We sell small flying toys online and need a mini quadcopter for first-time pilots, sold as a ready-to-fly set. Our costliest returns are broken rotors, dead motors and parts damaged in the post.

1. Make 50,000 a year. The aircraft should cost us no more than €8, without handset and charger.
2. It must lie in our standard tray pocket, 130 x 130 x 30 mm, with its rotors fitted and at any blade angle.
3. Flying mass is 22 g at most, including the battery. It carries no camera or payload.
4. It hovers for 7 minutes on a charge from a 3.7 V supply, drawing no more than 3.7 W. Full lift is at least 1.5 times its weight.
5. The battery comes out by hand for charging on our 4.2 V USB charger, whose lead we will match to yours. It can't be connected the wrong way round.
6. It flies with our 2.4 GHz handset. A beginner can tell front from rear in a dim room.
7. It survives a 1 m fall onto a wooden floor, boxed or bare, and the battery stays in.
8. Customers replace a rotor without tools, and can see which one goes where. They replace a motor with a screwdriver and no soldering.
9. A blocked rotor must not overheat its motor at any throttle. EN 71-1 and EN 62115 apply; the age mark is 8 and over.
10. It is used indoors or in still, dry air, at 5 to 35 °C.
11. The upper body is glossy red and takes printed trim.
12. The maker is a general toy factory with moulding, a toolroom, presses, sheet-metal work, die cutting, printing, painting, circuit assembly and packing. It buys motors, cells, connectors and fasteners from trade suppliers.

The designer's answer:

**What the brief asks of each rotor**

1. At the 22 g limit each rotor carries 5.5 g in hover, and 1.5 times the weight means 8.3 g flat out. I aim for 10 g per rotor, to leave room for steering. Falls, not flight loads, will set the strength of the frame.

**Fitting four rotors round a body**

2. The rotors stand in an X, 45 mm in diameter, with shafts 70 mm apart. That makes 115 mm over the discs and leaves 7.5 mm of the tray on each side. A plus layout loses: even at the full 130 mm, its opposite discs would be 2 x (42.5 - 22.5) = 40 mm apart, too little for a 44 mm body. The X gives 2 x (49.5 - 22.5) = 54 mm at only 115 mm overall. The canopy's nearest face stays about 2.5 mm outside the discs.

3. The height is a stack: motor seat at 5 mm, can 15, neck 0.9, gap 0.4 and hub 5, so 26.3 mm.

**Lift for little money**

4. Each propeller sits directly on a 6 x 15 mm coreless brushed motor. Brushless motors last longer, but a three-phase drive takes six transistors per motor, 24 instead of four, and the €8 aim rules that out. Gearing would add four gear pairs with their shafts and bearings.

5. All four axes are alike but for their direction of rotation:

| | Hover | Full throttle | Motor stalled |
|---|---|---|---|
| Lift per rotor (estimate) | 5 g | 10 g | – |
| Speed | 17,300 rpm | 24,300 rpm | 0 |
| Torque | 0.25 mN·m | 0.5 mN·m | 1.1 mN·m available |
| Motor current | 0.36 A | 0.67 A | 3.7 V / 2.5 Ω = 1.5 A |

   Two bronze bushes, 10.3 mm apart between centres, carry the shaft and about 0.1 N of thrust. Full thrust bends the arm by 0.1 N x 32 mm = 3.2 N·mm where its hollow begins. Two 0.7 mm walls, counted 4 mm high, have a modulus of 3.7 mm³, so the stress is about 1 MPa.

6. The propellers are moulded in PP, which bends in a knock. The blades are 0.7 to 0.75 mm thick over most of their length, the thinnest this maker moulds in PP. Three flats round a 0.72 mm circle in the bore grip the 0.8 mm shaft, so a propeller presses on and pulls off. A raised triangle marks the anticlockwise pair and a dot the clockwise pair; each arm has the matching mark sunk in it.

**One frame that takes the knocks**

7. Arms, motor pods, feet and battery cradle are one PA6 moulding. Separate arms would be cheaper to replace, but each needs a joint and screws where a fall bends it most. The feet stand at the pods' outer sides, and the cradle's belly clears the ground by 6.6 mm.

8. Motors drop into the pods from above. Crush ribs stop the can from turning, and two hooks snap 0.35 mm over its top. A finger is about 0.62 mm thick and free for 3.35 mm, so it strains by 1.5 x 0.62 x 0.35 / 3.35² = 2.9 %. That is the main reason for tough PA6 instead of ABS. A window below each hook lets the mould form it without a slide, which keeps the tool cheap.

**A battery that is changed after every flight**

9. Power sets the cell. In hover a motor needs 17,300 / 12,000 + 0.36 x 2.5 = 2.34 V at 0.36 A, so 0.84 W. Four motors and 0.1 W of electronics take 3.5 W, before losses in leads and transistors. Seven minutes use 0.41 Wh of the 0.56 Wh in a 150 mAh cell.

10. The cell, 26 x 16 x 7 mm, slides in from behind, under the board. On top of the board it would also fit the height, but the canopy would need opening for every charge. A sprung floor tongue, 6 x 1.3 mm, holds the cell with a 0.6 mm barb that is ramped both ways. A thumb in the floor's window pushes the cell out. A foam pad keeps it off the board.

11. The battery connector is keyed by two bevelled corners and rated 9 A; four stalled motors take 5.9 A. Its socket hangs on leads behind the tail, where both halves can be held.

**Electronics and leads**

12. One 0.8 mm FR4 board lies on the four arm roots, with two pegs to locate it and four screws. It carries controller, gyro, radio and motor transistors. Red lamps at the front and blue ones at the rear are to show its heading. The aerial is a 31 mm wire, a quarter wave at 2.4 GHz.

13. Motor leads run in the open channel under each arm, pinched by ribs, and end in keyed 2 A plugs. Soldered leads are cheaper, but a dead motor would then mean a returned aircraft.

14. The slide switch feeds only the regulator, 30 mA, so a 0.3 A type will do. With it off, pull-downs hold the motor transistors shut.

15. The controller stops all motors when one takes more than 1 A for 0.3 s. Not in the model yet: it must keep them off for 10 s, and the limit must be 1 A at 3.7 V and change in step with that motor's voltage, which is its throttle times the battery's voltage, because a fixed 1 A would miss a rotor blocked at hover setting, which draws only 2.34 / 2.5 = 0.94 A. There the limit will be 1 A x 2.34 / 3.7 = 0.63 A, well above the 0.36 A of a free rotor.

**A red cover that doesn't bend the arms**

16. The canopy is ABS, for gloss and print, with a 0.9 mm shell. Snaps would save four screws but could open in a fall. Its notches clear the arms by 0.2 mm, so it is held at its screw bosses and stays clear of the arms.

**Making**

- Frame: injection-moulded PA6, two-plate mould without slides. The sprue enters the middle of the cradle floor and is drilled out at 3 mm.
- Canopy: injection-moulded ABS, parted at the rim, gated at the nose.
- Propellers: injection-moulded PP, one mould for each hand.
- Flight board: four-layer FR4, etched, placed and reflowed.
- Battery pad: die-cut from self-adhesive foam strip.
- Bought: motors, cell, connectors, switch and eight 1.4 x 4 mm screws, all of one size.

At 50,000 a year the moulds cost little per aircraft, whereas printed parts would cost the same each time.

**Assembly and service**

1. Solder the switch, motor sockets and battery socket leads to the board; stick on the pad.
2. Drop each motor's plug through its pod, draw the leads into the slot and snap the motor in.
3. Set the board on its pegs and drive four screws.
4. Press the leads into their ribs and plug them in from below.
5. Tuck in the aerial, fit the canopy and drive four screws from below.
6. Support each motor from below and press on its propeller by the marks.
7. Slide in the battery and connect it.

To change a motor, pull off its propeller, remove the canopy, unplug the leads, spread the two fingers and push the can's rim up through the pod's windows, not the end cap.

**Check against the brief**

The model below still lacks the rotor guards and the changing motor limit with its 10 s pause (9), a clip for the battery connector (5), lamps that show (6), a firmer battery catch (7) and the weight saving (4). All hold up its release, the last unless you accept the higher power and all of it, guards included, weighs no more than 22 g.

1. Volume: the processes suit 50,000 a year; cavities and shifts are to be worked out. Cost: not costed, to be done before release. Brushed direct drive, moulds without slides and a single screw size serve it.
2. Tray: met without guards, 115 x 115 x 26.3 mm. To be checked with them: they have 7.5 mm on each side, but only 2.5 mm between the blade tips and the canopy, which must still lift off.
3. Mass: to be weighed. The parts add up to about 19.6 g, which is over my own nominal 18 g and leaves 2.4 g for the leads, the board's components and the rotor guards, which aren't counted.
4. Hover: 3.5 W and 7 minutes by calculation at 20 g, which leaves 0.2 W for losses in leads and transistors. At the 22 g limit the power is missed even before these losses: 4 x 0.39 A x (18,100 / 12,000 + 0.39 x 2.5) V + 0.1 W = 4.0 W. Frame and canopy must lose weight until all of it flies at about 20 g. If that costs too much strength, would you accept 4.0 W plus the losses? Seven minutes at 4.0 W use 0.47 Wh of the cell's 0.56 Wh. Full lift is 40 / 22 = 1.8 times the weight limit. Both rest on estimated lift and are to be tested; the thick blades cost some efficiency.
5. Battery: met, keyed and pushed out by a thumb with about 5 N (7). Your charger's lead needs a BT2.0 socket. The loose connector behind the tail can snag, so the frame needs a clip for it.
6. Handset and heading: radio and coloured lamps are provided; the link is to be tested. Heading is missed from level or above: the lamps sit under the board, at 15.6 mm, behind a canopy that reaches down to 13.2 mm. It needs windows or light guides for them.
7. 1 m fall: to be tested, above all the barb and the arms. The barb is probably too weak: bending the tongue takes 3 x 2,800 MPa x 1.1 mm⁴ x 0.6 mm / (11 mm)³ = 4.2 N, so about 5 N on its ramp frees the 4 g cell, unless a tail-first fall stops over 9.81 m/s² x 1 m x 0.004 kg / 5 N = 8 mm. It needs a catch that a finger releases.
8. Spares: rotors change without tools, but whether their small marks show well enough, dark on dark, is to be tested; if not, they must be printed white. Motors need no soldering, but whether a customer can free both hooks with just a screwdriver is to be tested; failing that, the hooks need a release ramp. The hooks' 2.9 % strain limits how often a motor can be changed.
9. Blocked rotor: missed with the model's fixed 1 A, which lets a rotor blocked at hover setting draw 0.94 A for good. With the changing limit and the 10 s pause it is met by calculation, to be tested from low to full throttle. The stalled current and the limit fall together, so the motor draws 3.7 / 2.5 = 1.5 times its limit on a full or a low battery, and still 1.2 times with a coil 50 °C warmer, whose resistance is 1.2 times as high. In the 0.3 s before it trips, its 0.25 g copper coil warms by at most 4.2² / 2.5 W x 0.3 s / (0.25 g x 0.385 J/g°C) = 22 °C, on a full battery. Tried again after every 10 s, it takes 2.12 J / 10.3 s = 0.21 W on average, less than the 0.36² x 2.5 = 0.32 W of hover. EN 71-1: missed, as the open rotors can hurt a child's fingers or eyes. Each needs a fixed guard round its blade tips, whose weight and effect on lift have to be worked out. The rest of EN 71-1, and EN 62115, are to be tested.
10. Environment: suited to dry air only, as nothing is sealed. The temperature range is to be tested.
11. Red gloss and print: met by coloured ABS from a polished cavity.

design.py (build123d, millimetres) builds the pieces and their assembly, and ends with product, the parts list, where each made piece names the folder of its shop programs. Its other words: bodies: what moves as one, the first standing still; joins: how the copies of a body hold; joints: a tree, each at 0 in the pose drawn; holds_by: the pair that keeps a setting, or hand, or load; stops: copies that meet at the end of a range; cables: drawn only; order: each copy with the way it comes from, and how far; show: about six seconds of the product at work; yearly: how many are made in a year; spec: the ratings, loads, sizes and flows of such a product; drives: what moves each axis; balances: it walks, flies, swims or balances. Part 1 of 2:

FILE: design.py
"""Toy quadcopter, 115 x 115 x 27 mm, 18 g. The nose points to -y; the feet stand on z = 0."""
import copy
import functools
import math

from build123d import *


# ---- Rotors
SPAN = 115
PROP_D = 45
HALF_PITCH = (SPAN - PROP_D) / 2
REACH = HALF_PITCH * math.sqrt(2)  # centre to a motor axis
ARMS = {"rear left": 45, "rear right": 135, "front right": 225, "front left": 315}
A_ROTORS, B_ROTORS = ("rear left", "front right"), ("rear right", "front left")  # A turns anticlockwise from above
BLADE_ANGLES = {"rear left": 55, "rear right": 136, "front right": 88, "front left": 50}
DRAFT = 0.6
LEAN = math.tan(math.radians(DRAFT))
UP = (Align.CENTER, Align.CENTER, Align.MIN)

# ---- Coreless motor 0615
MOTOR_D, MOTOR_L, MOTOR_Z = 6, 15, 5
NECK_D, NECK_L = 2.2, 0.9
SHAFT_D, SHAFT_OUT = 0.8, 5.3
CAP_D, CAP_OUT = 4.9, 0.5
CAN_WALL, TUBE_D, TUBE_Z = 0.35, 1.9, 4.4
BUSH_D, BUSH_L = 1.5, 1.2
MAGNET_D, MAGNET_L = 4.1, 9.5
COIL_D, COIL_WALL, COIL_Z, COIL_L = 5.1, 0.35, 3.2, 11
COMMUTATOR_D, COMMUTATOR_L = 1.4, 1.5
SHAFT_Z = 1

# ---- Propeller; z = 0 is the hub's lower end
HUB_GAP = 0.4
PROP_Z = MOTOR_Z + MOTOR_L + NECK_L + HUB_GAP
HUB_D, HUB_L, HUB_ROUND = 3.2, 5, 0.7
STEM_D, STEM_L = 2.6, 1.2
PROP_BORE, PROP_BORE_L = SHAFT_D + 0.08, SHAFT_OUT - NECK_L - HUB_GAP
PROP_GRIP = SHAFT_D - 0.08  # three crush ribs in the bore grip the 0.8 motor shaft
BLADE_Z = 2.8
BLADE = [(0.9, 2.2, 32, 0.9), (2.5, 2.9, 31, 0.8), (4.5, 4.2, 28, 0.75), (7, 5.5, 25, 0.75), (10, 6.3, 21, 0.75), (13, 6.3, 18, 0.75), (16, 5.7, 16, 0.75),
         (19, 4.7, 14, 0.7), (21, 3.7, 13, 0.7), (22, 2.8, 12, 0.7), (22.45, 1.8, 12, 0.7)]
CAMBER, BLADE_EDGE = 0.05, 0.25  # the camber is a share of the chord
# from the leading edge: share of the chord, of the camber and of the thickness
AEROFOIL = [(0, 0, 0), (0.06, 0.28, 0.75), (0.25, 0.88, 1), (0.55, 0.95, 1), (0.85, 0.43, 0.8), (1, 0, 0)]
MARK_R, MARK_D, MARK_H = 4.3, 1.6, 0.15  # the hand's mark, on both blades

# ---- Arms; r runs outward along an arm
ARM_LEAN = 0.1
ARM_WALL, ARM_ROOF = 0.7, 0.85
# r, half width, underside, crown
ARM = [(11, 2.25, 13.2, 18.6), (20, 2.25, 13.2, 18.3), (28.5, 2.2, 12.6, 17.3), (36, 2.1, 11.3, 15.6), (43.5, 1.95, 9.1, 13.5)]
COLLAR_R, COLLAR_W, COLLAR_H = 28.7, 1, 0.3
PIT_R, PIT_D, PIT_DEPTH = 30.8, 1.2, 0.25  # the mark of the propeller that the arm takes
FLARE = [(43, 2.15, 9.3, 13.9), (44.6, 2.25, 8.3, 13.8), (45.8, 2.45, 7.5, 14.3), (47.2, 2.6, 6.7, 15.6)]
ROOT_Z, ROOT_R = 12.2, 16.6  # the solid root, on which the board lies
CHANNEL_R, CHANNEL_ROUND, CHANNEL_END = ROOT_R + 0.8, 2.1, (45.4, 1.9, 8, 12.9)  # where the lead channel begins and ends
GRIPS_R, GRIP_GAP, GRIP_W, GRIP_LEAD_IN = (23, 30.8, 40), 1, 0.9, 0.5  # ribs that pinch each pair of leads by 0.2
CLIP_AT, CLIP_T, CLIP_L, CLIP_H = (11.7, 10.3), 0.7, 1.4, 1.2  # two more under each rear root

# ---- Motor pods and feet
POD_D, POD_Z, POD_TOP = 7.7, 3.6, 16.8
POD_BORE, POD_MOUTH, POD_LEAD_IN = MOTOR_D - 0.1, MOTOR_D + 0.14, 0.15  # at the ledge, where three sprung tabs hold the can, and at the top
POD_GRIP, CRUSH_W, CRUSH_ANGLES = MOTOR_D - 0.1, 0.8, (0, 130, 230)  # three crush ribs grip the 6 mm can in the closed ring
LEDGE_D = 5.1
FINGER_ANGLE, FINGER_TOP = 75, 20.9
# A finger is flat inside, so that its hook strains it by 2.9% as the can passes
FINGER_FLAT, HOOK, HOOK_W, HOOK_LAND = MOTOR_D / 2 + 0.08, 0.35, 2.1, 0.2
HOOK_Z = MOTOR_Z + MOTOR_L + 0.15
WINDOW_W, WINDOW_TOP = 2.9, 13.6
LEAD_SLOT_W, LEAD_SLOT_TOP = 1.9, 9
FOOT_W, TOE_R, TOE_H, INSTEP = 3.8, 56.9, 1.7, (54.9, 2.1)
HEEL_R, SOLE_ROUND, FOOT_ROUND = 52.5, 0.9, 0.35
HEEL = [(HEEL_R, POD_Z + 0.2), (53.3, 1.1), (54.4, -0.1)]
DISH_R, DISH_Z, DISH_BALL = 55.6, 1.35, 1.3
RIB_R, RIB_TOP, RIB_GAP = 54.2, 8.4, 1.5

# ---- Flight board, battery and cradle
BOARD_Z, BOARD_T = 15.6, 0.8
BOARD_TOP = BOARD_Z + BOARD_T
# The outline's +x half, from the nose round the screw tabs and the wing to the tail
BOARD_HALF = [(5.6, -19.8), (9, -15), (9, -11.9), (11, -11.9), (11.9, -11), (11.9, -7.6), (13.8, -4.6), (13.8, 0.6), (12.7, 5.4),
              (11.9, 7.6), (11.9, 11), (11, 11.9), (9, 11.9), (9, 15), (7.9, 16.1), (7.9, 18.7), (3.1, 18.7), (2.1, 18.1)]
BOARD_ROUND = 0.5
LAMPS = {"blue": (9.8, 5.1), "red": (8, -14.2)}  # a pair of each under the board, beside the arms
# JST ACH header BM02B-ACHSS under the board; its plug ACHR-02V-S goes in from below, and the leads leave along the board
SOCKET_W, SOCKET_H, SOCKET_PITCH, SOCKET_BACK, SOCKET_FRONT = 4.2, 1.4, 1.2, -2, 2.3
PLUG_W, PLUG_KEY_W, SOCKET_FLOOR, SOCKET_WALL = 2.95, 2, 0.2, 0.5  # the pocket is an estimate
# x, y and the way that the leads leave: under the wings for the rear motors, under the nose for the front ones
WING_SOCKET, NOSE_SOCKET = (11.3, -2), (2.9, -17.3)
SOCKETS = {"rear left": (*WING_SOCKET, 90), "rear right": (-WING_SOCKET[0], WING_SOCKET[1], 90),
           "front right": (-NOSE_SOCKET[0], NOSE_SOCKET[1], 180), "front left": (*NOSE_SOCKET, 0)}
# BT2.0 battery connector; the socket hangs on a lead behind the tail, where both halves can be held. Its sizes are estimates
INLET_W, INLET_T, INLET_L, INLET_WALL, INLET_PITCH, INLET_PIN = 6.4, 3.4, 7, 0.5, 2.4, 1
CELL_PLUG_L, CELL_PLUG_IN = 6, 4  # outside and inside the socket
INLET_AT = (-4, 24.3, 8.4)  # the middle of its mouth
INLET_PADS = {"plus": (5.3, 12.6), "minus": (7.2, 12.6)}  # where its leads are soldered to the board
# slide switch PCM12 on the board's tail; its knob stands out behind the canopy
SWITCH_W, SWITCH_T, SWITCH_H, SWITCH_TRAVEL, KNOB = 6.7, 2.6, 1.4, 1.5, (1.3, 1.5, 0.8)
SWITCH_Y, SWITCH_PEGS, SWITCH_HOLE = 16.8, 3, 0.9
ANTENNA_AT, ANTENNA_HOLE = (6.4, -14.8), 0.6
MOTOR_LEAD_D, CELL_LEAD_D, CELL_LEAD_PINCH = 0.6, 1.2, 0.15
BOARD_SCREW = 9.75  # x and y of the four screws
PEGS, PEG_D, PEG_HOLE = [(9, 7.4), (-9, 7.4)], 1, 1.2
CELL_W, CELL_L, CELL_H, CELL_FRONT = 16, 26, 7, -10
PAD_W, PAD_L, PAD_T, PAD_ROUND, PAD_SQUEEZE = 12, 9, 1, 1, 0.3
CELL_Z = BOARD_Z - PAD_T + PAD_SQUEEZE - CELL_H
CELL_REAR = CELL_FRONT + CELL_L
CRADLE_HALF, CRADLE_WALL, FLOOR_T, CRADLE_ROUND = CELL_W / 2 + 0.2, 0.8, 0.7, 1.1
CRADLE_BOW = [(5.8, -15.6), (CRADLE_HALF + CRADLE_WALL, -11)]
CRADLE_REAR, CUT_BACK = 15, (8, 12.2)  # the walls end at a slant, from the floor to the roots, and bare the battery's rear
FLOOR_Z = CELL_Z - FLOOR_T
LEDGE_HALF, STRAP_Y, STRAP_HALF = 6.2, (-2.5, 6), 7.4
THUMB_WINDOW = [(LEDGE_HALF, STRAP_Y[0]), (LEDGE_HALF, -12), (4.6, -14.3)]  # it reaches past the battery's front
TONGUE_W, TONGUE_T, BARB_H, BARB_PLAY = 6, 1.3, 0.6, 0.1
BARB_RAMP, BARB_LAND, BARB_LEAD_IN = 0.9, 0.3, 1.2  # ramps both ways: the battery clicks in and out, and no finger works the tongue
BELLY_Z = CELL_Z - TONGUE_T
STOP_H, BOW_STEP, SPRUE_HOLE = 4, -12.6, 3
SCREW_D, SCREW_L, SCREW_HEAD = 1.4, 4, 2.7
PILOT_D, PILOT_L, CLEAR_D, BOSS_D = 1.05, 2.8, 1.6, 2.9
EAR_D, EAR_FOOT, EAR_LAP, BOSS_RIB = 3.2, 6, 0.6, 1.2
BOSS_RIB_ANGLES = (13, 167, 125, 55)  # toward the nearest wall
CANOPY_SCREWS = [(side * x, y) for x, y in ((14.5, -8.9), (10.8, 16.4)) for side in (1, -1)]
BOARD_SCREWS = [(sx * BOARD_SCREW, sy * BOARD_SCREW) for sx in (1, -1) for sy in (1, -1)]

# ---- Canopy; corners are those of its +x half
SHELL = 0.9
RIM_Z, EDGE_ROUND = 13.2, 0.45
DECK = [(-26, 18.7), (-6, 20.6), (21, 20.7)]  # y, z of the arched deck
NOSE_STEP, TAIL_HALF = 0.3, 9.5  # the nose lies below the wings
TAIL_Y, TAIL_DRAFT = 17.4, 1.5
NOSE_RIM = [(0, -24.3), (5, -22.3), (10.5, -17.6), (12, -11)]  # tip, cheek, corner, flank
NOSE_TOP, NOSE_TOP_Z = [(0, -22.7), (4.4, -21), (8.7, -17.1), (10.3, -11)], 21.5
VALLEY_TOP, VALLEY_RIM = (10.2, -12.1, 20.2), (10.2, -17.6, RIM_Z)
FRONT_IN_TOP, FRONT_IN_RIM = (15.3, -17.3, 18.8), (15.1, -19.5, RIM_Z)
FRONT_OUT_TOP, FRONT_OUT_RIM = (17.4, -13.4, 19.6), (19.5, -15.1, RIM_Z)
INBOARD = 4.5  # where wings and shoulders begin, inside the spine
WAIST_DECK, WAIST_TOP, WAIST_RIM = (9.8, 8.4, 20.9), (13.3, 8.1, 19.3), (14.1, 8.2, RIM_Z)
REAR_OUT_TOP, REAR_OUT_RIM = (14.9, 13.6, 20.2), (15.5, 12.9, RIM_Z)
REAR_TIP_TOP, REAR_TIP_RIM = (12.2, 19.7, 20.7), (12.3, 20.1, RIM_Z)
REAR_NOTCH = (8.2, 16.9, 20.8)
# z, tip, corner, half width at the tail
SPINE = [(18, -20.1, (6.9, -16.5), 10.3), (24, -13, (2.7, -12.2), 5.9)]
SPINE_TOP = [(-21, 20.2), (-2, 22.9), (19, 23.6)]
# z, half width, length of the round front
BLOCK, BLOCK_Y = [(21.5, 5, 10.4), (25.8, 3.3, 6.8)], 12
BLOCK_TOP, BLOCK_ROUND = [(1, 24), (11, 25.3), (19, 25.7)], 1.3
VENTS, VENT_W = [(10.4, -3.9, 3.8), (12, -5.4, 4.1)], 0.9  # x, y, length
ARM_PLAY, NOTCH_R = 0.2, (ROOT_R, 26)
# for the battery, the board's tail and the switch; its edge pinches the battery socket's leads to the board
PINCH_Z = BOARD_TOP + CELL_LEAD_D - CELL_LEAD_PINCH
HATCH = [(8.3, RIM_Z - 1), (8.2, PINCH_Z), (4.5, PINCH_Z), (4.1, BOARD_TOP + SWITCH_H + 0.3)]


def polar(r, angle, z, across=0):
    """The point r along the arm at that angle, and across it."""
    a = math.radians(angle)
    return (r * math.cos(a) - across * math.sin(a), r * math.sin(a) + across * math.cos(a), z)


def turned_copy(shape, angle):
    """A copy with faces of its own, turned about z."""
    return copy.deepcopy(shape).rotate(Axis.Z, angle)


def anticlockwise(corners):
    area = sum(a[0] * b[1] - a[1] * b[0] for a, b in zip(corners, [*corners[1:], corners[0]]))
    return corners if area > 0 else corners[::-1]


def between(rows, r):
    """The row of a table at r, interpolated."""
    a, b = next(pair for pair in zip(rows, rows[1:]) if r <= pair[1][0])
    return [u + (v - u) * (r - a[0]) / (b[0] - a[0]) for u, v in zip(a, b)]


# ---------------------------------------------------------------- frame
def arch(r, half, under, crown):
    """An arm's section: leaning flanks and a round crown. The underside is cut afterwards."""
    knee = under + (crown - under) / 3
    foot_point, knee_point, pull = [(half - ARM_LEAN * (z - under), z) for z in (MOTOR_Z, knee, knee + (crown - knee) * 4 / 3)]
    other = lambda point: (-point[0], point[1])
    with BuildSketch(Plane.YZ.offset(r)) as section:
        with BuildLine():
            Bezier(other(knee_point), other(pull), pull, knee_point)
            Polyline(knee_point, foot_point, other(foot_point), other(knee_point))
        make_face()
    return section.sketch


def under_arm(half_width):
    """All that lies below an arm."""
    line = [(r, under) for r, _, under, _ in (*ARM[1:-1], FLARE[0], FLARE[-1])]
    root = (ROOT_R, ROOT_Z)
    with BuildPart() as part:
        with BuildSketch(Plane.XZ):
            with BuildLine():
                Spline(root, line[0], tangents=[(1, 0.3), (1, 0)])
                Spline(*line, tangents=[(1, 0), (1, -0.9)])
                Polyline(line[-1], (line[-1][0], 0), (0, 0), (0, ROOT_Z), root)
            make_face()
        extrude(amount=half_width, both=True)
    return part.part


@functools.cache
def lead_channel(grow=0.0):
    """The open channel under an arm."""
    wall, end = ARM_WALL - grow, (CHANNEL_END[0] + grow, *CHANNEL_END[1:])
    with BuildPart() as part:
        loft([arch(r, half - wall, under, crown - ARM_ROOF + grow) for r, half, under, crown in (*ARM, end)])
        with BuildSketch():  # it runs out round into the root, so that it leaves no notch
            SlotCenterPoint((REACH, 0), (CHANNEL_R + CHANNEL_ROUND, 0), 2 * (CHANNEL_ROUND + grow))
        extrude(amount=FINGER_TOP, taper=DRAFT, mode=Mode.INTERSECT)
    return part.part


def pod_blade(angle, width, top):
    """A slot from a pod's axis outward, open at the bottom."""
    with BuildPart() as part:
        with BuildSketch(Plane.XY.offset(POD_Z - 0.5)):
            Rectangle(POD_D / 2 + 1, width, rotation=angle, align=(Align.MIN, Align.CENTER))
        extrude(amount=top - POD_Z + 0.5, taper=DRAFT)
    return part.part


def pod_slots():
    """The windows under the fingers and the leads' slot under the arm."""
    return [pod_blade(FINGER_ANGLE, WINDOW_W, WINDOW_TOP), pod_blade(-FINGER_ANGLE, WINDOW_W, WINDOW_TOP), pod_blade(180, LEAD_SLOT_W, LEAD_SLOT_TOP)]


def under_hook(*profile):
    """A profile on +x of the pod's axis, as wide as the blade of steel that forms a hook."""
    with BuildPart() as part:
        with BuildSketch(Plane.XZ):
            Polygon(*profile, align=None)
        extrude(amount=HOOK_W, both=True)
        add(pod_blade(0, HOOK_W, FINGER_TOP + 2), mode=Mode.INTERSECT)
    return part.part


def pod():
    """A sleeve with a ledge and three crush ribs for the can, and two fingers whose hooks snap over it."""
    mouth, outside, tip, chamfer_z = POD_MOUTH / 2, POD_D / 2, MOTOR_D / 2 - HOOK, POD_TOP - 2 * POD_LEAD_IN
    groove = under_hook((1, WINDOW_TOP - 1), (FINGER_FLAT + 0.04, WINDOW_TOP - 1), (FINGER_FLAT, POD_TOP), (1, POD_TOP))
    hook = under_hook((FINGER_FLAT + 0.1, HOOK_Z), (FINGER_FLAT + 0.1, FINGER_TOP), (FINGER_FLAT, FINGER_TOP), (tip, HOOK_Z + HOOK_LAND), (tip, HOOK_Z))
    with BuildPart() as part:
        with BuildSketch(Plane.XZ) as wall:
            Polygon((LEDGE_D / 2 - 0.03, POD_Z), (outside, POD_Z), (outside - (FINGER_TOP - POD_Z) * LEAN, FINGER_TOP), (mouth, FINGER_TOP),
                    (mouth, chamfer_z), (POD_BORE / 2, MOTOR_Z), (LEDGE_D / 2, MOTOR_Z), align=None)
            fillet(wall.vertices().group_by(Axis.Y)[-1].sort_by(Axis.X)[-1], FOOT_ROUND)
        revolve(axis=Axis.Z)
        with BuildPart(mode=Mode.SUBTRACT):  # between the fingers the sleeve ends lower, in a lead-in
            with BuildSketch(Plane.XZ):
                Polygon((0, chamfer_z), (mouth, chamfer_z), (mouth + POD_LEAD_IN, POD_TOP), (outside + 0.3, POD_TOP), (outside + 0.3, FINGER_TOP + 1), (0, FINGER_TOP + 1), align=None)
            revolve(axis=Axis.Z)
            add([pod_blade(side * FINGER_ANGLE, WINDOW_W, FINGER_TOP + 2) for side in (1, -1)], mode=Mode.SUBTRACT)
        for angle in (FINGER_ANGLE, -FINGER_ANGLE):
            with Locations((0, 0, POD_TOP)):  # the finger's flat
                Box(FINGER_FLAT, WINDOW_W, FINGER_TOP, rotation=(0, 0, angle), align=(Align.MIN, Align.CENTER, Align.MIN), mode=Mode.SUBTRACT)
            add(turned_copy(groove, angle), mode=Mode.SUBTRACT)
            add(turned_copy(hook, angle))
        for angle in CRUSH_ANGLES:  # ramped at both ends, so that they strip from the mould and lead the can in
            with BuildSketch(Plane.XZ.rotated((0, 0, angle))):
                Polygon((POD_GRIP / 2, WINDOW_TOP + 0.3), (mouth + 0.1, WINDOW_TOP - 0.7), (mouth + 0.1, chamfer_z), (POD_GRIP / 2, chamfer_z - 0.6), align=None)
            extrude(amount=CRUSH_W / 2, both=True)
    return part.part


def foot():
    """Two ribs on the pod that run out into a round, hollowed toe."""
    toe = TOE_R - FOOT_W / 2
    with BuildPart() as part:
        with BuildSketch():
            with Locations((toe, 0)):
                Circle(FOOT_W / 2)
                Rectangle(toe - HEEL_R + 1, FOOT_W, align=(Align.MAX, Align.CENTER))
        extrude(amount=RIB_TOP, taper=DRAFT)
        fillet([e for e in part.edges().group_by(Axis.Z)[0] if e.center().X > HEEL_R], SOLE_ROUND)
        with BuildSketch(Plane.XZ):  # the instep
            with BuildLine():
                Spline((TOE_R + 0.1, TOE_H), INSTEP, (RIB_R, POD_Z), tangents=[(-1, 0), (-LEAN, 1)])
                Polyline((RIB_R, POD_Z), (RIB_R - 0.1, RIB_TOP + 1), (TOE_R + 0.1, RIB_TOP + 1), (TOE_R + 0.1, TOE_H))
            make_face()
        extrude(amount=FOOT_W, both=True, mode=Mode.SUBTRACT)
        instep = [f for f in part.faces() if f.normal_at().Z > 0.1 and f.center().Z < POD_Z][0]
        fillet([e for e in instep.edges() if e.center().Z < POD_Z - 0.1], FOOT_ROUND)
        with BuildSketch(Plane.XZ):  # the heel
            Polygon(*HEEL, (HEEL[-1][0], -1), (HEEL_R - 2, -1), (HEEL_R - 2, RIB_TOP + 1), (HEEL_R, RIB_TOP + 1), align=None)
        extrude(amount=FOOT_W, both=True, mode=Mode.SUBTRACT)
        with Locations((DISH_R, 0, DISH_Z + DISH_BALL)):
            Sphere(DISH_BALL, rotation=(90, 0, 0), mode=Mode.SUBTRACT)
        with BuildSketch(Plane((RIB_R, 0, POD_Z + 0.1))):  # the groove between the two ribs
            Rectangle(6, RIB_GAP)
        extrude(amount=RIB_TOP, taper=-DRAFT, mode=Mode.SUBTRACT)
    return part.part


def grip_mouth(length):
    """The funnel that leads a pair of leads up between two ribs that end at z = 0."""
    wide, narrow = GRIP_GAP / 2 + GRIP_LEAD_IN, GRIP_GAP / 2 - 0.1
    with BuildPart() as part:
        with BuildSketch(Plane.YZ):
            Polygon((-wide, -0.4), (wide, -0.4), (narrow, 0.8), (-narrow, 0.8), align=None)
        extrude(amount=length, both=True)
    return part.part


def lead_clip():
    """Two ribs that hang from z = 0 and pinch a pair of leads that runs along x."""
    with BuildPart() as part:
        with BuildSketch():
            with GridLocations(0, GRIP_GAP + CLIP_T, 1, 2):
                Rectangle(CLIP_L, CLIP_T)
        extrude(amount=-CLIP_H)
        add(Pos(0, 0, -CLIP_H) * grip_mouth(CLIP_L), mode=Mode.SUBTRACT)
    return part.part


@functools.cache
def arm():
    """One arm along +x with its pod and foot."""
    with BuildPart() as part:
        loft([arch(*row) for row in ARM])
        loft([arch(r, half + COLLAR_H, under, crown + COLLAR_H) for r, half, under, crown in (between(ARM, COLLAR_R + k * COLLAR_W / 2) for k in (-1, 1))])
        loft([arch(*row) for row in FLARE])
        add(under_arm(POD_D), mode=Mode.SUBTRACT)
        with BuildSketch(Plane.XZ):  # seat of the board
            Polygon((0, BOARD_Z), (ROOT_R, BOARD_Z), (ROOT_R + 0.1, FINGER_TOP), (0, FINGER_TOP), align=None)
        extrude(amount=POD_D, both=True, mode=Mode.SUBTRACT)
        with BuildPart(mode=Mode.SUBTRACT):
            add(lead_channel())
            with BuildSketch(Plane.XY.offset(ARM[0][3])):  # ribs that pinch the leads
                with Locations(*[(r, side * (GRIP_GAP / 2 + 1)) for r in GRIPS_R for side in (1, -1)]):
                    Rectangle(GRIP_W, 2.1)
            extrude(amount=ARM[0][3], dir=(0, 0, -1), taper=DRAFT, mode=Mode.SUBTRACT)
            for r in GRIPS_R:
                add(Pos(r, 0, between(ARM, r)[2]) * grip_mouth(GRIP_W))
        add(foot())
        with Locations((REACH, 0, POD_Z)):
            Cylinder((POD_BORE + POD_D) / 4, POD_TOP, align=UP, mode=Mode.SUBTRACT)
        with Locations((REACH, 0, 0)):
            add(pod())
            add(pod_slots(), mode=Mode.SUBTRACT)
    return part.part


def cradle_outline(inset, z, rear):
    (bow_x, bow_y), (half, side_y) = CRADLE_BOW
    with BuildSketch(Plane.XY.offset(z)) as outline:
        Polygon((-half, rear + inset), (-half, side_y), (-bow_x, bow_y), (bow_x, bow_y), (half, side_y), (half, rear + inset), align=None)
        if inset:
            offset(amount=-inset, kind=Kind.INTERSECTION)
    return outline.sketch


@functools.cache
def cradle_room():
    """The battery's room, open at the top and the rear."""
    with BuildPart() as part:
        extrude(cradle_outline(CRADLE_WALL, CELL_Z, CELL_REAR + 3), amount=BOARD_Z - CELL_Z + 1, taper=-DRAFT)
        fillet(part.edges().group_by(Axis.Z)[0], CRADLE_ROUND - FLOOR_T)
    return part.part


def ear_foot(x, y, length, start, end):
    """Plan corners of a strip along the arm beside a canopy screw, from start to end away from the arm's middle."""
    angle = math.degrees(math.atan2(math.copysign(1, y), math.copysign(1, x)))
    r, across, _ = polar(x, -angle, 0, y)
    return [polar(r + way * length / 2, angle, 0, math.copysign(off, across))[:2] for way, off in ((-1, start), (1, start), (1, end), (-1, end))]


def ears():
    """One for each of the canopy's screws. It flares out under the arm's wall, and at the rear a web ties it to the root and the cradle too."""
    inner, wall = ARM[0][1] - EAR_LAP, CRADLE_HALF + CRADLE_WALL / 2
    with BuildSketch(Plane.XY.offset(ROOT_Z)) as outline:
        for x, y in CANOPY_SCREWS:
            off_arm = abs(abs(x) - abs(y)) / math.sqrt(2)
            with Locations((x, y)):
                Circle(EAR_D / 2)
            plates = [[*ear_foot(x, y, EAR_FOOT, inner, off_arm)[:2], *ear_foot(x, y, EAR_D - 0.3, inner, off_arm + 0.6)[2:]]]
            if y > 0:
                side = math.copysign(1, x)
                plates.append([(side * wall, BOARD_SCREW + 1), plates[0][0], (x, y), (x - side * (EAR_D / 2 - 0.2), y + 0.7), (side * wall, CRADLE_REAR)])
            for corners in plates:
                Polygon(*anticlockwise(corners), align=None)
    return outline.sketch


@functools.cache
def make_frame():
    with BuildPart() as part:
        waist = cradle_outline(0, ROOT_Z, CRADLE_REAR)
        extrude(waist, amount=BOARD_Z - ROOT_Z, taper=DRAFT)
        extrude(waist, amount=ROOT_Z - FLOOR_Z, dir=(0, 0, -1), taper=DRAFT)
        fillet([e for e in part.edges().group_by(Axis.Z)[0] if e.center().Y < CRADLE_REAR - 1], CRADLE_ROUND)
        with BuildSketch(Plane.YZ):
            Polygon((CUT_BACK[0], FLOOR_Z), (CRADLE_REAR + 1, FLOOR_Z), (CRADLE_REAR + 1, ROOT_Z), (CUT_BACK[1], ROOT_Z), (CUT_BACK[0], CELL_Z + 0.5), align=None)
        extrude(amount=CELL_W, both=True, mode=Mode.SUBTRACT)
        add([turned_copy(arm(), angle) for angle in ARMS.values()])
        for name, angle in ARMS.items():
            seat = Location(polar(PIT_R, angle, between(ARM, PIT_R)[3] - PIT_DEPTH), angle + 180)
            extrude(seat * hand_mark(1 if name in A_ROTORS else -1, PIT_D), amount=2, mode=Mode.SUBTRACT)
        extrude(ears(), amount=RIM_Z - ROOT_Z)
        with BuildSketch(Plane.XY.offset(RIM_Z)):  # each ear's foot runs on up into the arm's wall
            for place in CANOPY_SCREWS:
                Polygon(*anticlockwise(ear_foot(*place, EAR_FOOT - 0.8, ARM[0][1] - EAR_LAP, ARM[0][1] - 0.1)), align=None)
        extrude(amount=0.4)
        with Locations(*[Location((side * CLIP_AT[0], CLIP_AT[1], ROOT_Z), 90) for side in (1, -1)]):
            add(lead_clip())
        add(cradle_room(), mode=Mode.SUBTRACT)
        with BuildSketch(Plane.YZ):  # the bow is low, under the front motors' sockets
            Polygon((BOW_STEP, ROOT_Z), (BOW_STEP + 0.4, BOARD_TOP), (BOW_STEP - 5, BOARD_TOP), (BOW_STEP - 5, ROOT_Z), align=None)
        extrude(amount=CRADLE_HALF + 0.3, both=True, mode=Mode.SUBTRACT)
        with BuildSketch(Plane.XY.offset(FLOOR_Z)):  # the strap that carries the tongue is as thick as it
            with Locations((0, STRAP_Y[0])):
                RectangleRounded(2 * STRAP_HALF, STRAP_Y[1] - STRAP_Y[0], 0.5, align=(Align.CENTER, Align.MIN))
        extrude(amount=BELLY_Z - FLOOR_Z)
        with BuildSketch(Plane.XY.offset(FLOOR_Z)) as windows:  # in the floor
            Polygon(*[(-x, y) for x, y in THUMB_WINDOW], *reversed(THUMB_WINDOW), align=None)
            fillet(windows.vertices(), 1)
            with Locations(*[(side * (LEDGE_HALF + TONGUE_W / 2) / 2, STRAP_Y[1]) for side in (1, -1)]):
                RectangleRounded(LEDGE_HALF - TONGUE_W / 2, CELL_L, 1, align=(Align.CENTER, Align.MIN))
        extrude(amount=FLOOR_T, mode=Mode.SUBTRACT)
        with BuildSketch(Plane.YZ):  # the tongue, with a barb behind the battery
            foot_y = CELL_REAR + BARB_PLAY
            crest, end = foot_y + BARB_RAMP, foot_y + BARB_RAMP + BARB_LAND + BARB_LEAD_IN
            Polygon((STRAP_Y[1], BELLY_Z), (foot_y, BELLY_Z), (end, FLOOR_Z), (end, CELL_Z), (crest + BARB_LAND, CELL_Z + BARB_H), (crest, CELL_Z + BARB_H),
                    (foot_y, CELL_Z), (STRAP_Y[1], CELL_Z), align=None)
        extrude(amount=TONGUE_W / 2, both=True)
        with BuildSketch(Plane((0, CELL_FRONT, CELL_Z))):  # the battery's front stops, either side of the window
            with GridLocations(LEDGE_HALF + CRADLE_HALF + 0.3, 0, 2, 1):
                Rectangle(CRADLE_HALF + 0.3 - LEDGE_HALF, CRADLE_WALL, align=(Align.CENTER, Align.MAX))
        extrude(amount=STOP_H, taper=DRAFT)
        with Locations(Plane.XY.offset(BOARD_Z)), Locations(*BOARD_SCREWS):
            CounterSinkHole(PILOT_D / 2, SCREW_D / 2, BOARD_Z - ROOT_Z, 60)
        with Locations(Plane.XY.offset(BOARD_Z)), Locations(*PEGS):  # two pegs locate the board, nose forward
            Cylinder(PEG_D / 2, BOARD_T, align=UP)
        chamfer([e for e in part.edges().filter_by(GeomType.CIRCLE) if abs(e.center().Z - BOARD_TOP) < 1e-3 and abs(e.radius - PEG_D / 2) < 1e-3], 0.2)
        Hole(SPRUE_HOLE / 2)
        with Locations(Plane.XY.offset(RIM_Z)), Locations(*CANOPY_SCREWS):
            Hole(CLEAR_D / 2, RIM_Z - ROOT_Z)
    return part.part


# ---------------------------------------------------------------- canopy
def facet(a, b, c, inset):
    """The plane through three corners, looking outward, moved in by inset."""
    normal = (Vector(b) - Vector(a)).cross(Vector(c) - Vector(a)).normalized()
    if normal.Z < 0:
        normal = -normal
    return Plane(a, z_dir=normal).offset(-inset)


def faceted(y0, y1, facets, inset):
    """A block on the rim, cut by each facet."""
    with BuildPart() as part:
        with Locations((INBOARD, y0, RIM_Z)):
            Box(20, y1 - y0, 9, align=Align.MIN)
        for corners in facets:
            split(bisect_by=facet(*corners, inset), keep=Keep.BOTTOM)
    return part.part


def roof(arc, inset, tail=False, tail_round=0.0):
    """All that lies under an arched roof and, with tail, before the tail wall."""
    front, middle, rear = [(y, z - inset) for y, z in arc]
    with BuildPart() as part:
        with BuildSketch(Plane.YZ) as side:
            with BuildLine():
                ThreePointArc(front, middle, rear)
                Polyline(rear, (rear[0], 0), (front[0], 0), front)
            make_face()
            if tail:
                with Locations((TAIL_Y - inset, RIM_Z)):
                    Rectangle(10, 40, rotation=TAIL_DRAFT, align=(Align.MIN, Align.CENTER), mode=Mode.SUBTRACT)
                if tail_round > inset:
                    fillet(side.vertices().sort_by(Axis((0, 0, 0), (1, 1, 0)))[-1], tail_round - inset)
        extrude(amount=25, both=True)
    return part.part


def nose_outline(points, z, inset):
    (_, tip), cheek, corner, flank = points
    with BuildSketch(Plane.XY.offset(z)) as outline:
        with BuildLine():
            round_end = (1, tip + 0.15)
            ThreePointArc((-round_end[0], round_end[1]), (0, tip), round_end)
            for side in (1, -1):
                a, b, c, d = [(side * x, y) for x, y in (round_end, cheek, corner, flank)]
                ThreePointArc(a, b, c)
                Polyline(c, d, (side * TAIL_HALF, TAIL_Y + 3), (0, TAIL_Y + 3))
        make_face()
        if inset:
            offset(amount=-inset * 1.03, kind=Kind.INTERSECTION)
    return outline.sketch


def spine_outline(z, tip, corner, tail, inset):
    x, y, tail = corner[0] - 1.25 * inset, corner[1] + 1.2 * inset, tail - 1.25 * inset
    with BuildSketch(Plane.XY.offset(z)) as outline:
        with BuildLine():
            ThreePointArc((-x, y), (0, tip + 1.6 * inset), (x, y))
            Polyline((x, y), (tail, TAIL_Y), (-tail, TAIL_Y), (-x, y))
        make_face()
    return outline.sketch


def block_outline(z, half, length, inset):
    half, length = half - 1.1 * inset, length - 1.3 * inset
    with BuildSketch(Plane((0, BLOCK_Y, z))) as outline:
        Ellipse(half, length)
        split(bisect_by=Plane.XZ)
        Rectangle(2 * half, TAIL_Y - BLOCK_Y, align=(Align.CENTER, Align.MIN))
    return outline.sketch


def rounded(solid, roof_solid, inset):
    """A lump of the canopy under its roof, its edges rounded on the outside."""
    with BuildPart() as part:
        add(solid)
        add(roof_solid, mode=Mode.INTERSECT)
        if not inset:
            shown = [e for e in part.edges() if e.bounding_box().max.Z > DECK[0][1] and e.center().X > INBOARD + 0.1 and e.bounding_box().size.Y > 0.01]
            fillet([e for e in shown if e.distance_to(WAIST_DECK) > 1], EDGE_ROUND)
    return part.part


@functools.cache
def canopy_body(inset=0.0):
    """The canopy's skin as a solid, or with inset the room inside it."""
    deck = roof(DECK, inset)
    wing = rounded(faceted(-20, WAIST_TOP[1] + 2, [
        (VALLEY_TOP, FRONT_IN_TOP, VALLEY_RIM), (FRONT_IN_TOP, FRONT_IN_RIM, VALLEY_RIM), (FRONT_IN_RIM, FRONT_OUT_RIM, FRONT_IN_TOP),
        (FRONT_OUT_RIM, WAIST_RIM, FRONT_OUT_TOP), (FRONT_OUT_TOP, WAIST_TOP, WAIST_DECK)], inset), deck, inset)
    shoulder = rounded(faceted(WAIST_TOP[1] - 3, 21, [
        (WAIST_RIM, REAR_OUT_RIM, REAR_OUT_TOP), (WAIST_DECK, WAIST_TOP, REAR_OUT_TOP), (REAR_OUT_RIM, REAR_OUT_TOP, REAR_TIP_TOP),
        (REAR_TIP_TOP, REAR_TIP_RIM, REAR_NOTCH)], inset), deck, inset)
    with BuildPart() as nose:
        loft([nose_outline(NOSE_RIM, RIM_Z, inset), nose_outline(NOSE_TOP, NOSE_TOP_Z, inset)], ruled=True)
        add(roof([(y, z - NOSE_STEP) for y, z in DECK], inset, tail=True), mode=Mode.INTERSECT)
        if not inset:
            fillet([e for e in nose.edges() if e.bounding_box().min.Z > DECK[0][1] - NOSE_STEP and e.center().Y < VALLEY_TOP[1]], EDGE_ROUND)
    with BuildPart() as spine:
        loft([spine_outline(*row, inset) for row in SPINE], ruled=True)
        add(roof(SPINE_TOP, inset, tail=True), mode=Mode.INTERSECT)
        if not inset:
            fillet([e for e in spine.edges() if e.center().Z > SPINE[0][0] + 0.1 and e.center().Y < BLOCK_Y], EDGE_ROUND)
    with BuildPart() as block:
        loft([block_outline(*row, inset) for row in BLOCK], ruled=True)
        add(roof(BLOCK_TOP, inset, tail=True, tail_round=BLOCK_ROUND), mode=Mode.INTERSECT)
        if not inset:
            fillet([e for e in block.edges() if e.bounding_box().min.Z > BLOCK_TOP[0][1] and e.center().Y < BLOCK_Y], EDGE_ROUND)
    with BuildPart() as part:
        add(nose.part)
        for lump in (wing, shoulder):
            add(lump)
            add(lump.mirror(Plane.YZ))
        add(spine.part)
        add(block.part)
    return part.part


@functools.cache
def canopy_openings():
    """Notches for the arms, the hatch in the tail, and the vents."""
    with BuildPart() as notch:  # it follows the arm's arched crown, so that the canopy seats on its bosses alone
        loft([arch(r, half + ARM_PLAY, under, crown + ARM_PLAY) for r, half, under, crown in ARM])
        for r, keep in zip(NOTCH_R, (Keep.TOP, Keep.BOTTOM)):
            split(bisect_by=Plane.YZ.offset(r), keep=keep)
    with BuildPart() as hatch:
        with BuildSketch(Plane.XZ.offset(-CRADLE_REAR)):
            Polygon(*HATCH, *[(-x, z) for x, z in reversed(HATCH)], align=None)
        extrude(amount=-5)
    with BuildPart() as vents:
        with BuildSketch(Plane.XY.offset(DECK[0][1])):
            for x, y, length in VENTS:
                with Locations((x, y), (-x, y)):
                    RectangleRounded(VENT_W, length, VENT_W / 4)
        extrude(amount=3, taper=1)
    return [*(turned_copy(notch.part, angle) for angle in ARMS.values()), hatch.part, *vents.solids()]


@functools.cache
def canopy_room():
    """The hollow in the canopy, less four screw bosses that are tied to its walls."""
    with BuildPart() as part:
        add(canopy_body(SHELL))
        for place, angle in zip(CANOPY_SCREWS, BOSS_RIB_ANGLES):
            with BuildPart(mode=Mode.SUBTRACT):
                with BuildSketch(Plane((*place, NOSE_TOP_Z))):
                    Circle(BOSS_D / 2)
                    Rectangle(BOSS_D, BOSS_RIB, rotation=angle, align=(Align.MIN, Align.CENTER))
                extrude(amount=NOSE_TOP_Z - RIM_Z, dir=(0, 0, -1), taper=DRAFT)
                with Locations(Plane((*place, RIM_Z), z_dir=(0, 0, -1))):
                    CounterSinkHole(PILOT_D / 2, SCREW_D / 2, PILOT_L, 60)
                with BuildSketch(Plane((*place, RIM_Z + PILOT_L))):  # cored on up to the deck, against sink marks
                    Circle(PILOT_D / 2)
                extrude(amount=NOSE_TOP_Z - RIM_Z - PILOT_L, taper=DRAFT, mode=Mode.SUBTRACT)
    return part.part


@functools.cache
def make_canopy():
    with BuildPart() as part:
        add(canopy_body())
        add(canopy_room(), mode=Mode.SUBTRACT)
        add(canopy_openings(), mode=Mode.SUBTRACT)
    return part.part


# ---------------------------------------------------------------- propellers
def camber_line(width, pitch, hand):
    """y and z of a section's middle line; hand 1 leads with +y, so turns anticlockwise."""
    slope, cosine = math.tan(math.radians(pitch)), math.cos(math.radians(pitch))
    return [(hand * (0.5 - along) * width, BLADE_Z + ((0.5 - along) * slope + bow * CAMBER / cosine ** 2) * width) for along, bow, _ in AEROFOIL]


def blade_section(r, width, pitch, thick, hand):
    """A cambered aerofoil with a round nose and a tapered trailing edge."""
    depths = [BLADE_EDGE + share * (thick / math.cos(math.radians(pitch)) - BLADE_EDGE) for _, _, share in AEROFOIL]
    back, face = ([(y, z + side * depth / 2) for (y, z), depth in zip(camber_line(width, pitch, hand), depths)] for side in (1, -1))
    with BuildSketch(Plane.YZ.offset(r)) as section:
        with BuildLine():
            Spline(*back)
            Line(back[-1], face[-1])
            Spline(*reversed(face))
            Line(face[0], back[0])
        make_face()
    return section.sketch


def hand_mark(hand, size):
    with BuildSketch() as mark:
        if hand > 0:
            RegularPolygon(0.65 * size, 3)
        else:
            Circle(size / 2)
    return mark.sketch


def propeller(hand):
    with BuildPart() as blade:
        skin = loft([blade_section(*row, hand) for row in BLADE])
        with BuildPart():
            extrude(Pos(MARK_R, 0) * hand_mark(hand, MARK_D), amount=HUB_L)
            add(Pos(0, 0, MARK_H) * skin, mode=Mode.INTERSECT)
    with BuildPart() as part:
        add(blade.part)
        add(blade.part, rotation=(0, 0, 180))
        with BuildSketch(Plane.XZ) as hub:
            Polygon((0, 0), (STEM_D / 2 - 0.05, 0), (STEM_D / 2, STEM_L), (HUB_D / 2, STEM_L + 0.3), (HUB_D / 2, HUB_L), (0, HUB_L), align=None)
            fillet(hub.vertices().sort_by(Axis((0, 0, 0), (1, 1, 0)))[-1], HUB_ROUND)
        revolve(axis=Axis.Z)
        with BuildSketch():
            Circle(PROP_BORE / 2)
            RegularPolygon(PROP_GRIP / 2, 3, major_radius=False, mode=Mode.INTERSECT)
        extrude(amount=PROP_BORE_L, mode=Mode.SUBTRACT)
        Cone(PROP_BORE / 2 + 0.15, PROP_GRIP / 2 - 0.05, 0.5, align=UP, mode=Mode.SUBTRACT)  # lead-in
    return part.part


def make_propeller_a():
    return propeller(1)


def make_propeller_b():
    return propeller(-1)


# ---------------------------------------------------------------- bought motor
def turned(*points):
    with BuildPart() as part:
        with BuildSketch(Plane.XZ):
            Polygon(*points, align=None)
        revolve(axis=Axis.Z)
    return part.part


def make_motor_can():
    r, top = MOTOR_D / 2, MOTOR_L
    return turned((r, 0), (r, top - 0.2), (r - 0.2, top), (NECK_D / 2, top), (NECK_D / 2, top + NECK_L), (BUSH_D / 2, top + NECK_L), (BUSH_D / 2, TUBE_Z),
                  (TUBE_D / 2, TUBE_Z), (TUBE_D / 2, top - 0.4), (r - CAN_WALL, top - 0.4), (r - CAN_WALL, 0))


def make_motor_cap():
    r, inner = CAP_D / 2, MOTOR_D / 2 - CAN_WALL
    with BuildPart() as part:
        add(turned((0, -CAP_OUT), (r, -CAP_OUT), (r, 0), (inner, 0), (inner, COIL_Z - 0.4), (inner - 0.5, COIL_Z - 0.4), (inner - 0.5, SHAFT_Z - 0.05), (0, SHAFT_Z - 0.05)))
        with Locations(*[(side * (COMMUTATOR_D / 2 + 0.09), 0, COIL_Z - COMMUTATOR_L / 2 - 0.1) for side in (1, -1)]):
            Box(0.12, 2 * inner - 0.8, 0.7)
    return part.part


def make_motor_magnet():
    return turned((TUBE_D / 2, TUBE_Z), (MAGNET_D / 2, TUBE_Z), (MAGNET_D / 2, TUBE_Z + MAGNET_L), (TUBE_D / 2, TUBE_Z + MAGNET_L))


def make_motor_bush():
    bore = SHAFT_D / 2 + 0.02
    return turned((bore, 0), (BUSH_D / 2, 0), (BUSH_D / 2, BUSH_L), (bore, BUSH_L))


def make_motor_coil():
    """The self-supporting coil on its disc, with the commutator behind."""
    r, bore, hub = COIL_D / 2, SHAFT_D / 2, COMMUTATOR_D / 2
    return turned((bore, COIL_Z - COMMUTATOR_L), (hub, COIL_Z - COMMUTATOR_L), (hub, COIL_Z), (r, COIL_Z), (r, COIL_Z + COIL_L), (r - COIL_WALL, COIL_Z + COIL_L),
                  (r - COIL_WALL, COIL_Z + 0.7), (hub - 0.1, COIL_Z + 0.7), (hub - 0.1, TUBE_Z - 0.05), (bore, TUBE_Z - 0.05))


def make_motor_shaft():
    r, top = SHAFT_D / 2, MOTOR_L + SHAFT_OUT
    return turned((0, SHAFT_Z), (r, SHAFT_Z), (r, top - 0.1), (r - 0.1, top), (0, top))


# ---------------------------------------------------------------- board, battery and small parts
def board_outline():
    with BuildSketch() as outline:
        Polygon(*BOARD_HALF, *[(-x, y) for x, y in reversed(BOARD_HALF)], align=None)
        fillet(outline.vertices(), BOARD_ROUND)
    return outline.sketch


def make_flight_board():
    with BuildPart() as part:
        extrude(board_outline(), amount=BOARD_T)
        with Locations(*BOARD_SCREWS):
            Hole(CLEAR_D / 2)
        with Locations((0, SWITCH_Y)), GridLocations(SWITCH_PEGS, 0, 2, 1):
            Hole(SWITCH_HOLE / 2)
        with Locations(*PEGS):
            Hole(PEG_HOLE / 2)
        with Locations(ANTENNA_AT):
            Hole(ANTENNA_HOLE / 2)
    return part.part


def make_battery_pad():
    with BuildPart() as part:
        with BuildSketch():
            RectangleRounded(PAD_W, PAD_L, PAD_ROUND)
        extrude(amount=PAD_T)
    return part.part


def make_battery():
    with BuildPart() as part:
        Box(CELL_W, CELL_L, CELL_H, align=(Align.CENTER, Align.MIN, Align.MIN))
        fillet(part.edges().filter_by(Axis.Y), 1.5)
        chamfer(part.faces().sort_by(Axis.Y)[0].edges(), 0.6)
    return part.part


def plug_outline(grow=0.0):
    """A motor plug from below; it fits one way only, with its narrow end, where the leads leave, in the socket's notch."""
    with BuildSketch() as outline:
        with Locations(((SOCKET_BACK + SOCKET_FRONT) / 2, 0)):
            Rectangle(SOCKET_FRONT - SOCKET_BACK - 2 * SOCKET_WALL + grow, PLUG_W + grow)
        with Locations((SOCKET_FRONT, 0)):
            Rectangle(2 * SOCKET_WALL, PLUG_KEY_W + grow, align=(Align.MAX, Align.CENTER))
    return outline.sketch


def make_motor_socket():
    """It hangs from z = 0, and the leads leave toward +x."""
    with BuildPart() as part:
        with Locations((SOCKET_BACK, 0, 0)):
            Box(SOCKET_FRONT - SOCKET_BACK, SOCKET_W, SOCKET_H, align=(Align.MIN, Align.CENTER, Align.MAX))
        extrude(Plane.XY.offset(-SOCKET_H) * plug_outline(), amount=SOCKET_H - SOCKET_FLOOR, mode=Mode.SUBTRACT)
        with Locations((SOCKET_BACK + 1.3, 0, -SOCKET_FLOOR)), GridLocations(0, SOCKET_PITCH, 1, 2):  # contact blades
            Box(0.8, 0.2, 0.8, align=(Align.CENTER, Align.CENTER, Align.MAX))
    return part.part


def make_motor_plug():
    with BuildPart() as part:
        extrude(plug_outline(0.02), amount=SOCKET_FLOOR - SOCKET_H)
        with Locations((SOCKET_BACK + 1.3, 0, 0)), GridLocations(0, SOCKET_PITCH, 1, 2):
            Box(0.9, 0.2, 0.9, align=(Align.CENTER, Align.CENTER, Align.MAX), mode=Mode.SUBTRACT)
    return part.part


def inlet_outline(inset=0.0):
    """The battery connector's section; two bevelled corners are its key."""
    with BuildSketch(Plane.YZ) as outline:
        Rectangle(INLET_T - 2 * inset, INLET_W - 2 * inset)
        chamfer(outline.vertices().group_by(Axis.X)[-1], 1 - inset / 2)
    return outline.sketch


def make_battery_socket():
    """Its mouth lies at x = 0 and looks to -x."""
    with BuildPart() as part:
        extrude(inlet_outline(), amount=INLET_L)
        extrude(inlet_outline(INLET_WALL), amount=CELL_PLUG_IN, mode=Mode.SUBTRACT)
        with Locations(Plane.YZ.offset(0.5)), GridLocations(0, INLET_PITCH, 1, 2):
            Cylinder(INLET_PIN / 2, CELL_PLUG_IN, align=UP)
    return part.part


def make_battery_plug():
    with BuildPart() as part:
        extrude(inlet_outline(), amount=-CELL_PLUG_L)
        extrude(inlet_outline(INLET_WALL - 0.01), amount=CELL_PLUG_IN)
        with Locations(Plane.YZ), GridLocations(0, INLET_PITCH, 1, 2):
            Cylinder(INLET_PIN / 2, CELL_PLUG_IN, align=UP, mode=Mode.SUBTRACT)
    return part.part


def make_switch():
    """It hangs from z = 0 with its knob toward -y; two pegs locate it in the board."""
    with BuildPart() as part:
        Box(SWITCH_W, SWITCH_T, SWITCH_H, align=(Align.CENTER, Align.CENTER, Align.MAX))
        with GridLocations(SWITCH_PEGS, 0, 2, 1):
            Cylinder(SWITCH_HOLE / 2 - 0.07, 0.5, align=UP)
        with Locations((0, 0, -SWITCH_H / 2)):
            Box(3 + SWITCH_TRAVEL + 0.06, 1.26, KNOB[2] + 0.06, mode=Mode.SUBTRACT)
            Box(KNOB[0] + SWITCH_TRAVEL + 0.2, SWITCH_T, KNOB[2] + 0.06, align=(Align.CENTER, Align.MAX, Align.CENTER), mode=Mode.SUBTRACT)
    return part.part


def make_switch_slider():
    with BuildPart() as part:
        Box(3, 1.2, KNOB[2])
        Box(KNOB[0], SWITCH_T / 2 + KNOB[1], KNOB[2], align=(Align.CENTER, Align.MAX, Align.CENTER))
    return part.part


def make_screw():
    with BuildPart() as part:
        add(turned((0, -SCREW_L), (0.15, -SCREW_L), (SCREW_D / 2, 1.1 - SCREW_L), (SCREW_D / 2, 0), (SCREW_HEAD / 2, 0), (SCREW_HEAD / 2, 0.65), (0.95, 1.15), (0, 1.15)))
        with BuildSketch(Plane.XY.offset(1.15)):  # cross recess
            Rectangle(1.5, 0.35)
            Rectangle(0.35, 1.5)
        extrude(amount=-0.7, mode=Mode.SUBTRACT)
    return part.part

if __name__ == "__main__":
    can, cap, magnet, bush, coil, shaft = make_motor_can(), make_motor_cap(), make_motor_magnet(), make_motor_bush(), make_motor_coil(), make_motor_shaft()
    prop_a, prop_b, screw, socket, plug = make_propeller_a(), make_propeller_b(), make_screw(), make_motor_socket(), make_motor_plug()
    motors = [Location(polar(REACH, angle, MOTOR_Z), angle) for angle in ARMS.values()]
    sockets = [Location((x, y, BOARD_Z), way) for x, y, way in SOCKETS.values()]
    assembly = Compound(children=[
        Location((0, 0, 0)) * make_frame(),  # Frame-1
        Location((0, 0, 0)) * make_canopy(),  # Canopy-1
        *[Location(polar(REACH, ARMS[n], PROP_Z), BLADE_ANGLES[n]) * prop_a for n in A_ROTORS],  # Propeller A
        *[Location(polar(REACH, ARMS[n], PROP_Z), BLADE_ANGLES[n]) * prop_b for n in B_ROTORS],  # Propeller B
        *[place * can for place in motors],  # Motor can
        *[place * cap for place in motors],  # Motor cap
        *[place * magnet for place in motors],  # Motor magnet
        *[place * Location((0, 0, z)) * bush for place in motors for z in (TUBE_Z, MOTOR_L + NECK_L - BUSH_L)],  # Motor bush
        *[place * coil for place in motors],  # Motor coil
        *[place * shaft for place in motors],  # Motor shaft
        Location((0, 0, BOARD_Z)) * make_flight_board(),  # Flight board-1
        *[place * socket for place in sockets],  # Motor socket
        *[place * Location((0, 0, -SOCKET_FLOOR)) * plug for place in sockets],  # Motor plug
        Location(INLET_AT) * make_battery_socket(),  # Battery socket-1
        Location(INLET_AT) * make_battery_plug(),  # Battery plug-1
        Location((0, SWITCH_Y, BOARD_TOP), (180, 0, 0)) * make_switch(),  # Switch-1
        Location((SWITCH_TRAVEL / 2, SWITCH_Y, BOARD_TOP + SWITCH_H / 2), (180, 0, 0)) * make_switch_slider(),  # Switch slider-1
        Location((0, 0, BOARD_Z - PAD_T)) * make_battery_pad(),  # Battery pad-1
        Location((0, CELL_FRONT, CELL_Z)) * make_battery(),  # Battery-1
        *[Location((x, y, BOARD_TOP)) * screw for x, y in BOARD_SCREWS],  # Screw
        *[Location((x, y, ROOT_Z), (180, 0, 0)) * screw for x, y in CANOPY_SCREWS],  # Screw
    ])


# ---------------------------------------------------------------- the product
NUMBERS = {name: k + 1 for k, name in enumerate(ARMS)}
PROPELLERS = {name: f"Propeller {hand}-{k + 1}" for hand, names in (("A", A_ROTORS), ("B", B_ROTORS)) for k, name in enumerate(names)}
MOTOR = "coreless brushed motor 0615, 3.7 V 0.7 A, 12000 rpm/V, 6 x 15 mm, 0.8 mm shaft"
SWITCH = "slide switch PCM12, SPDT, 6 V 0.3 A"


def stator(k):
    return [f"Motor can-{k}", f"Motor cap-{k}", f"Motor magnet-{k}", f"Motor bush-{2 * k - 1}", f"Motor bush-{2 * k}"]


def rotor(k):
    return [f"Motor coil-{k}", f"Motor shaft-{k}"]


def motor_lead(name, side):
    """From the end cap up the pod's slot and along the channel; then under the root's clip to the wing, or under the arm's wall into the nose."""
    angle, across = ARMS[name], side * (MOTOR_LEAD_D / 2 + 0.01)
    way = [(REACH - 0.9, MOTOR_Z - CAP_OUT, -1, -0.6), (REACH - 2.1, POD_Z + 0.55, -1, 0), (REACH - 4.1, POD_Z + 2.6, 0, 1), (REACH - 4.7, 8.4, -0.55, 1), (REACH - 7.2, 10.8, -1, 0.55)]
    way += [(r, between(ARM, r)[2] + 1.4, -1, slope) for r, slope in zip(reversed(GRIPS_R), (0.28, 0.15, -0.2))]
    points = [["frame", polar(r, angle, z, across), polar(out, angle, up)] for r, z, out, up in way]
    x, y, leaves = SOCKETS[name]
    hand, plug_z = math.copysign(1, x), BOARD_Z - (SOCKET_FLOOR + SOCKET_H) / 2
    # place, heading in plan and slope, for the left side
    if leaves == 90:
        way = [((13.7, 13.7, 12.9), 232, -0.6), ((*CLIP_AT, ROOT_Z - 0.4), 270, 0), ((CLIP_AT[0], 8, ROOT_Z - 0.35), 270, 0.15), ((abs(x) + 0.1, 4.2, 13.4), 266, 0.6)]
    else:
        way = [((14.3, -14.7, 13.4), 150, -0.55), ((11.7, -14.5, 12.5), 195, 0), ((9.5, -15.5, 12.8), 208, 0.35), ((7.3, -16.8, 14.2), 205, 0.55)]
    for (px, py, z), heading, up in way:
        heading = heading if hand > 0 else 180 - heading
        points.append(["frame", tuple(Vector(hand * px, py, z) + polar(0, heading, 0, -across)), polar(1, heading, up)])
    end = Vector(x, y, plug_z) + polar(SOCKET_FRONT, leaves, 0, side * SOCKET_PITCH / 2)
    return points + [["frame", tuple(end), polar(-1, leaves, 0)]]


def inlet_lead(pole):
    """From its pad out under the hatch's edge, and down in a bow to the socket; plus goes to the upper pin."""
    (x, y), (mouth, back, middle), side = INLET_PADS[pole], INLET_AT, 1 if pole == "plus" else -1
    z = BOARD_TOP + CELL_LEAD_D / 2
    return [["frame", (x, y, z), (0, 1, 0)], ["frame", (x, TAIL_Y + 1.3, z), (0, 1, 0)], ["frame", (x + 1.4, back - 1.3, ROOT_Z + 0.8 + side * 0.3), (0, 0.2, -1)],
            ["frame", (mouth + INLET_L, back, middle + side * INLET_PITCH / 2), (-1, 0, 0)]]


def battery_lead(pole):
    """From the battery's rear corner in a bow to the plug."""
    (mouth, back, middle), side = INLET_AT, 1 if pole == "plus" else -1
    x, bend, z = mouth - CELL_PLUG_L, 3 * CELL_LEAD_D + 0.1, CELL_Z + 1.6 + side * 0.65
    return [["frame", (-CELL_W / 2 + 3, CELL_REAR, z + 0.2), (-1, 0.4, 0)], ["frame", (x, back - 2 * bend, z), (-1, 0, 0)],
            ["frame", (x - bend, back - bend, (z + middle + side * INLET_PITCH / 2) / 2), (0, 1, 0)], ["frame", (x, back, middle + side * INLET_PITCH / 2), (1, 0, 0)]]


ANTENNA = [["frame", (*ANTENNA_AT, BOARD_TOP), (0, 0, 1)], ["frame", (5.6, ANTENNA_AT[1] + 2.2, 18.5), (-0.2, 1, 0)],
           ["frame", (5.2, 0, 18.8), (0, 1, 0)], ["frame", (3, 14.8, 19.4), (0, 1, 0)]]  # a quarter wave, 31 mm

product = {
    "name": "Toy quadcopter X4 150",
    "yearly": 50000,
    "pieces": {
        "Frame": {"folder": "frame", "material": "PA6", "finish": "#26272a plastic"},
        "Canopy": {"folder": "canopy", "material": "ABS", "finish": "#c01c1c plastic"},
        "Propeller A": {"folder": "propeller_a", "material": "PP", "finish": "#2c2d31 plastic"},
        "Propeller B": {"folder": "propeller_b", "material": "PP", "finish": "#2c2d31 plastic"},
        "Flight board": {"folder": "flight_board", "material": "FR4", "finish": "green plastic"},
        "Battery pad": {"folder": "battery_pad", "material": "foam", "finish": "black foam"},
        "Motor can": {"bought": MOTOR, "material": "steel", "finish": "nickel", "grams": 0.6},
        "Motor cap": {"bought": MOTOR, "material": "PA6", "finish": "white plastic", "grams": 0.05},
        "Motor magnet": {"bought": MOTOR, "material": "NdFeB", "finish": "steel", "grams": 0.7},
        "Motor bush": {"bought": MOTOR, "material": "sintered bronze", "finish": "bronze", "grams": 0.01},
        "Motor coil": {"bought": MOTOR, "material": "copper", "finish": "copper", "grams": 0.25},
        "Motor shaft": {"bought": MOTOR, "material": "stainless steel 420", "finish": "steel", "grams": 0.08},
        "Motor socket": {"bought": "header JST ACH BM02B-ACHSS, 2 pins, 1.2 mm, 2 A", "material": "PA6", "finish": "white plastic", "grams": 0.03},
        "Motor plug": {"bought": "plug JST ACHR-02V-S, 2 pins, 1.2 mm, 2 A", "material": "PA6", "finish": "white plastic", "grams": 0.02},
        "Battery socket": {"bought": "flying socket BT2.0, 2 pins of 1 mm, 9 A, on 24 AWG leads", "material": "PA6", "finish": "white plastic", "grams": 0.25},
        "Battery plug": {"bought": "plug BT2.0, 2 pins of 1 mm, 9 A", "material": "PA6", "finish": "white plastic", "grams": 0.25},
        "Switch": {"bought": SWITCH, "material": "steel", "finish": "nickel", "grams": 0.06},
        "Switch slider": {"bought": SWITCH, "material": "PA6", "finish": "black plastic", "grams": 0.01},
        "Battery": {"bought": "LiPo battery 3.7 V 150 mAh 45C, 26 x 16 x 7 mm, with protection board and thermistor", "material": "aluminium laminate pouch", "finish": "aluminium", "grams": 4},
        "Screw": {"bought": "TAPPING 1.4x4"},
    },
    "bodies": {"frame": ["Frame-1"], **{f"rotor {name}": [*rotor(k), PROPELLERS[name]] for name, k in NUMBERS.items()}, "slider": ["Switch slider-1"]},
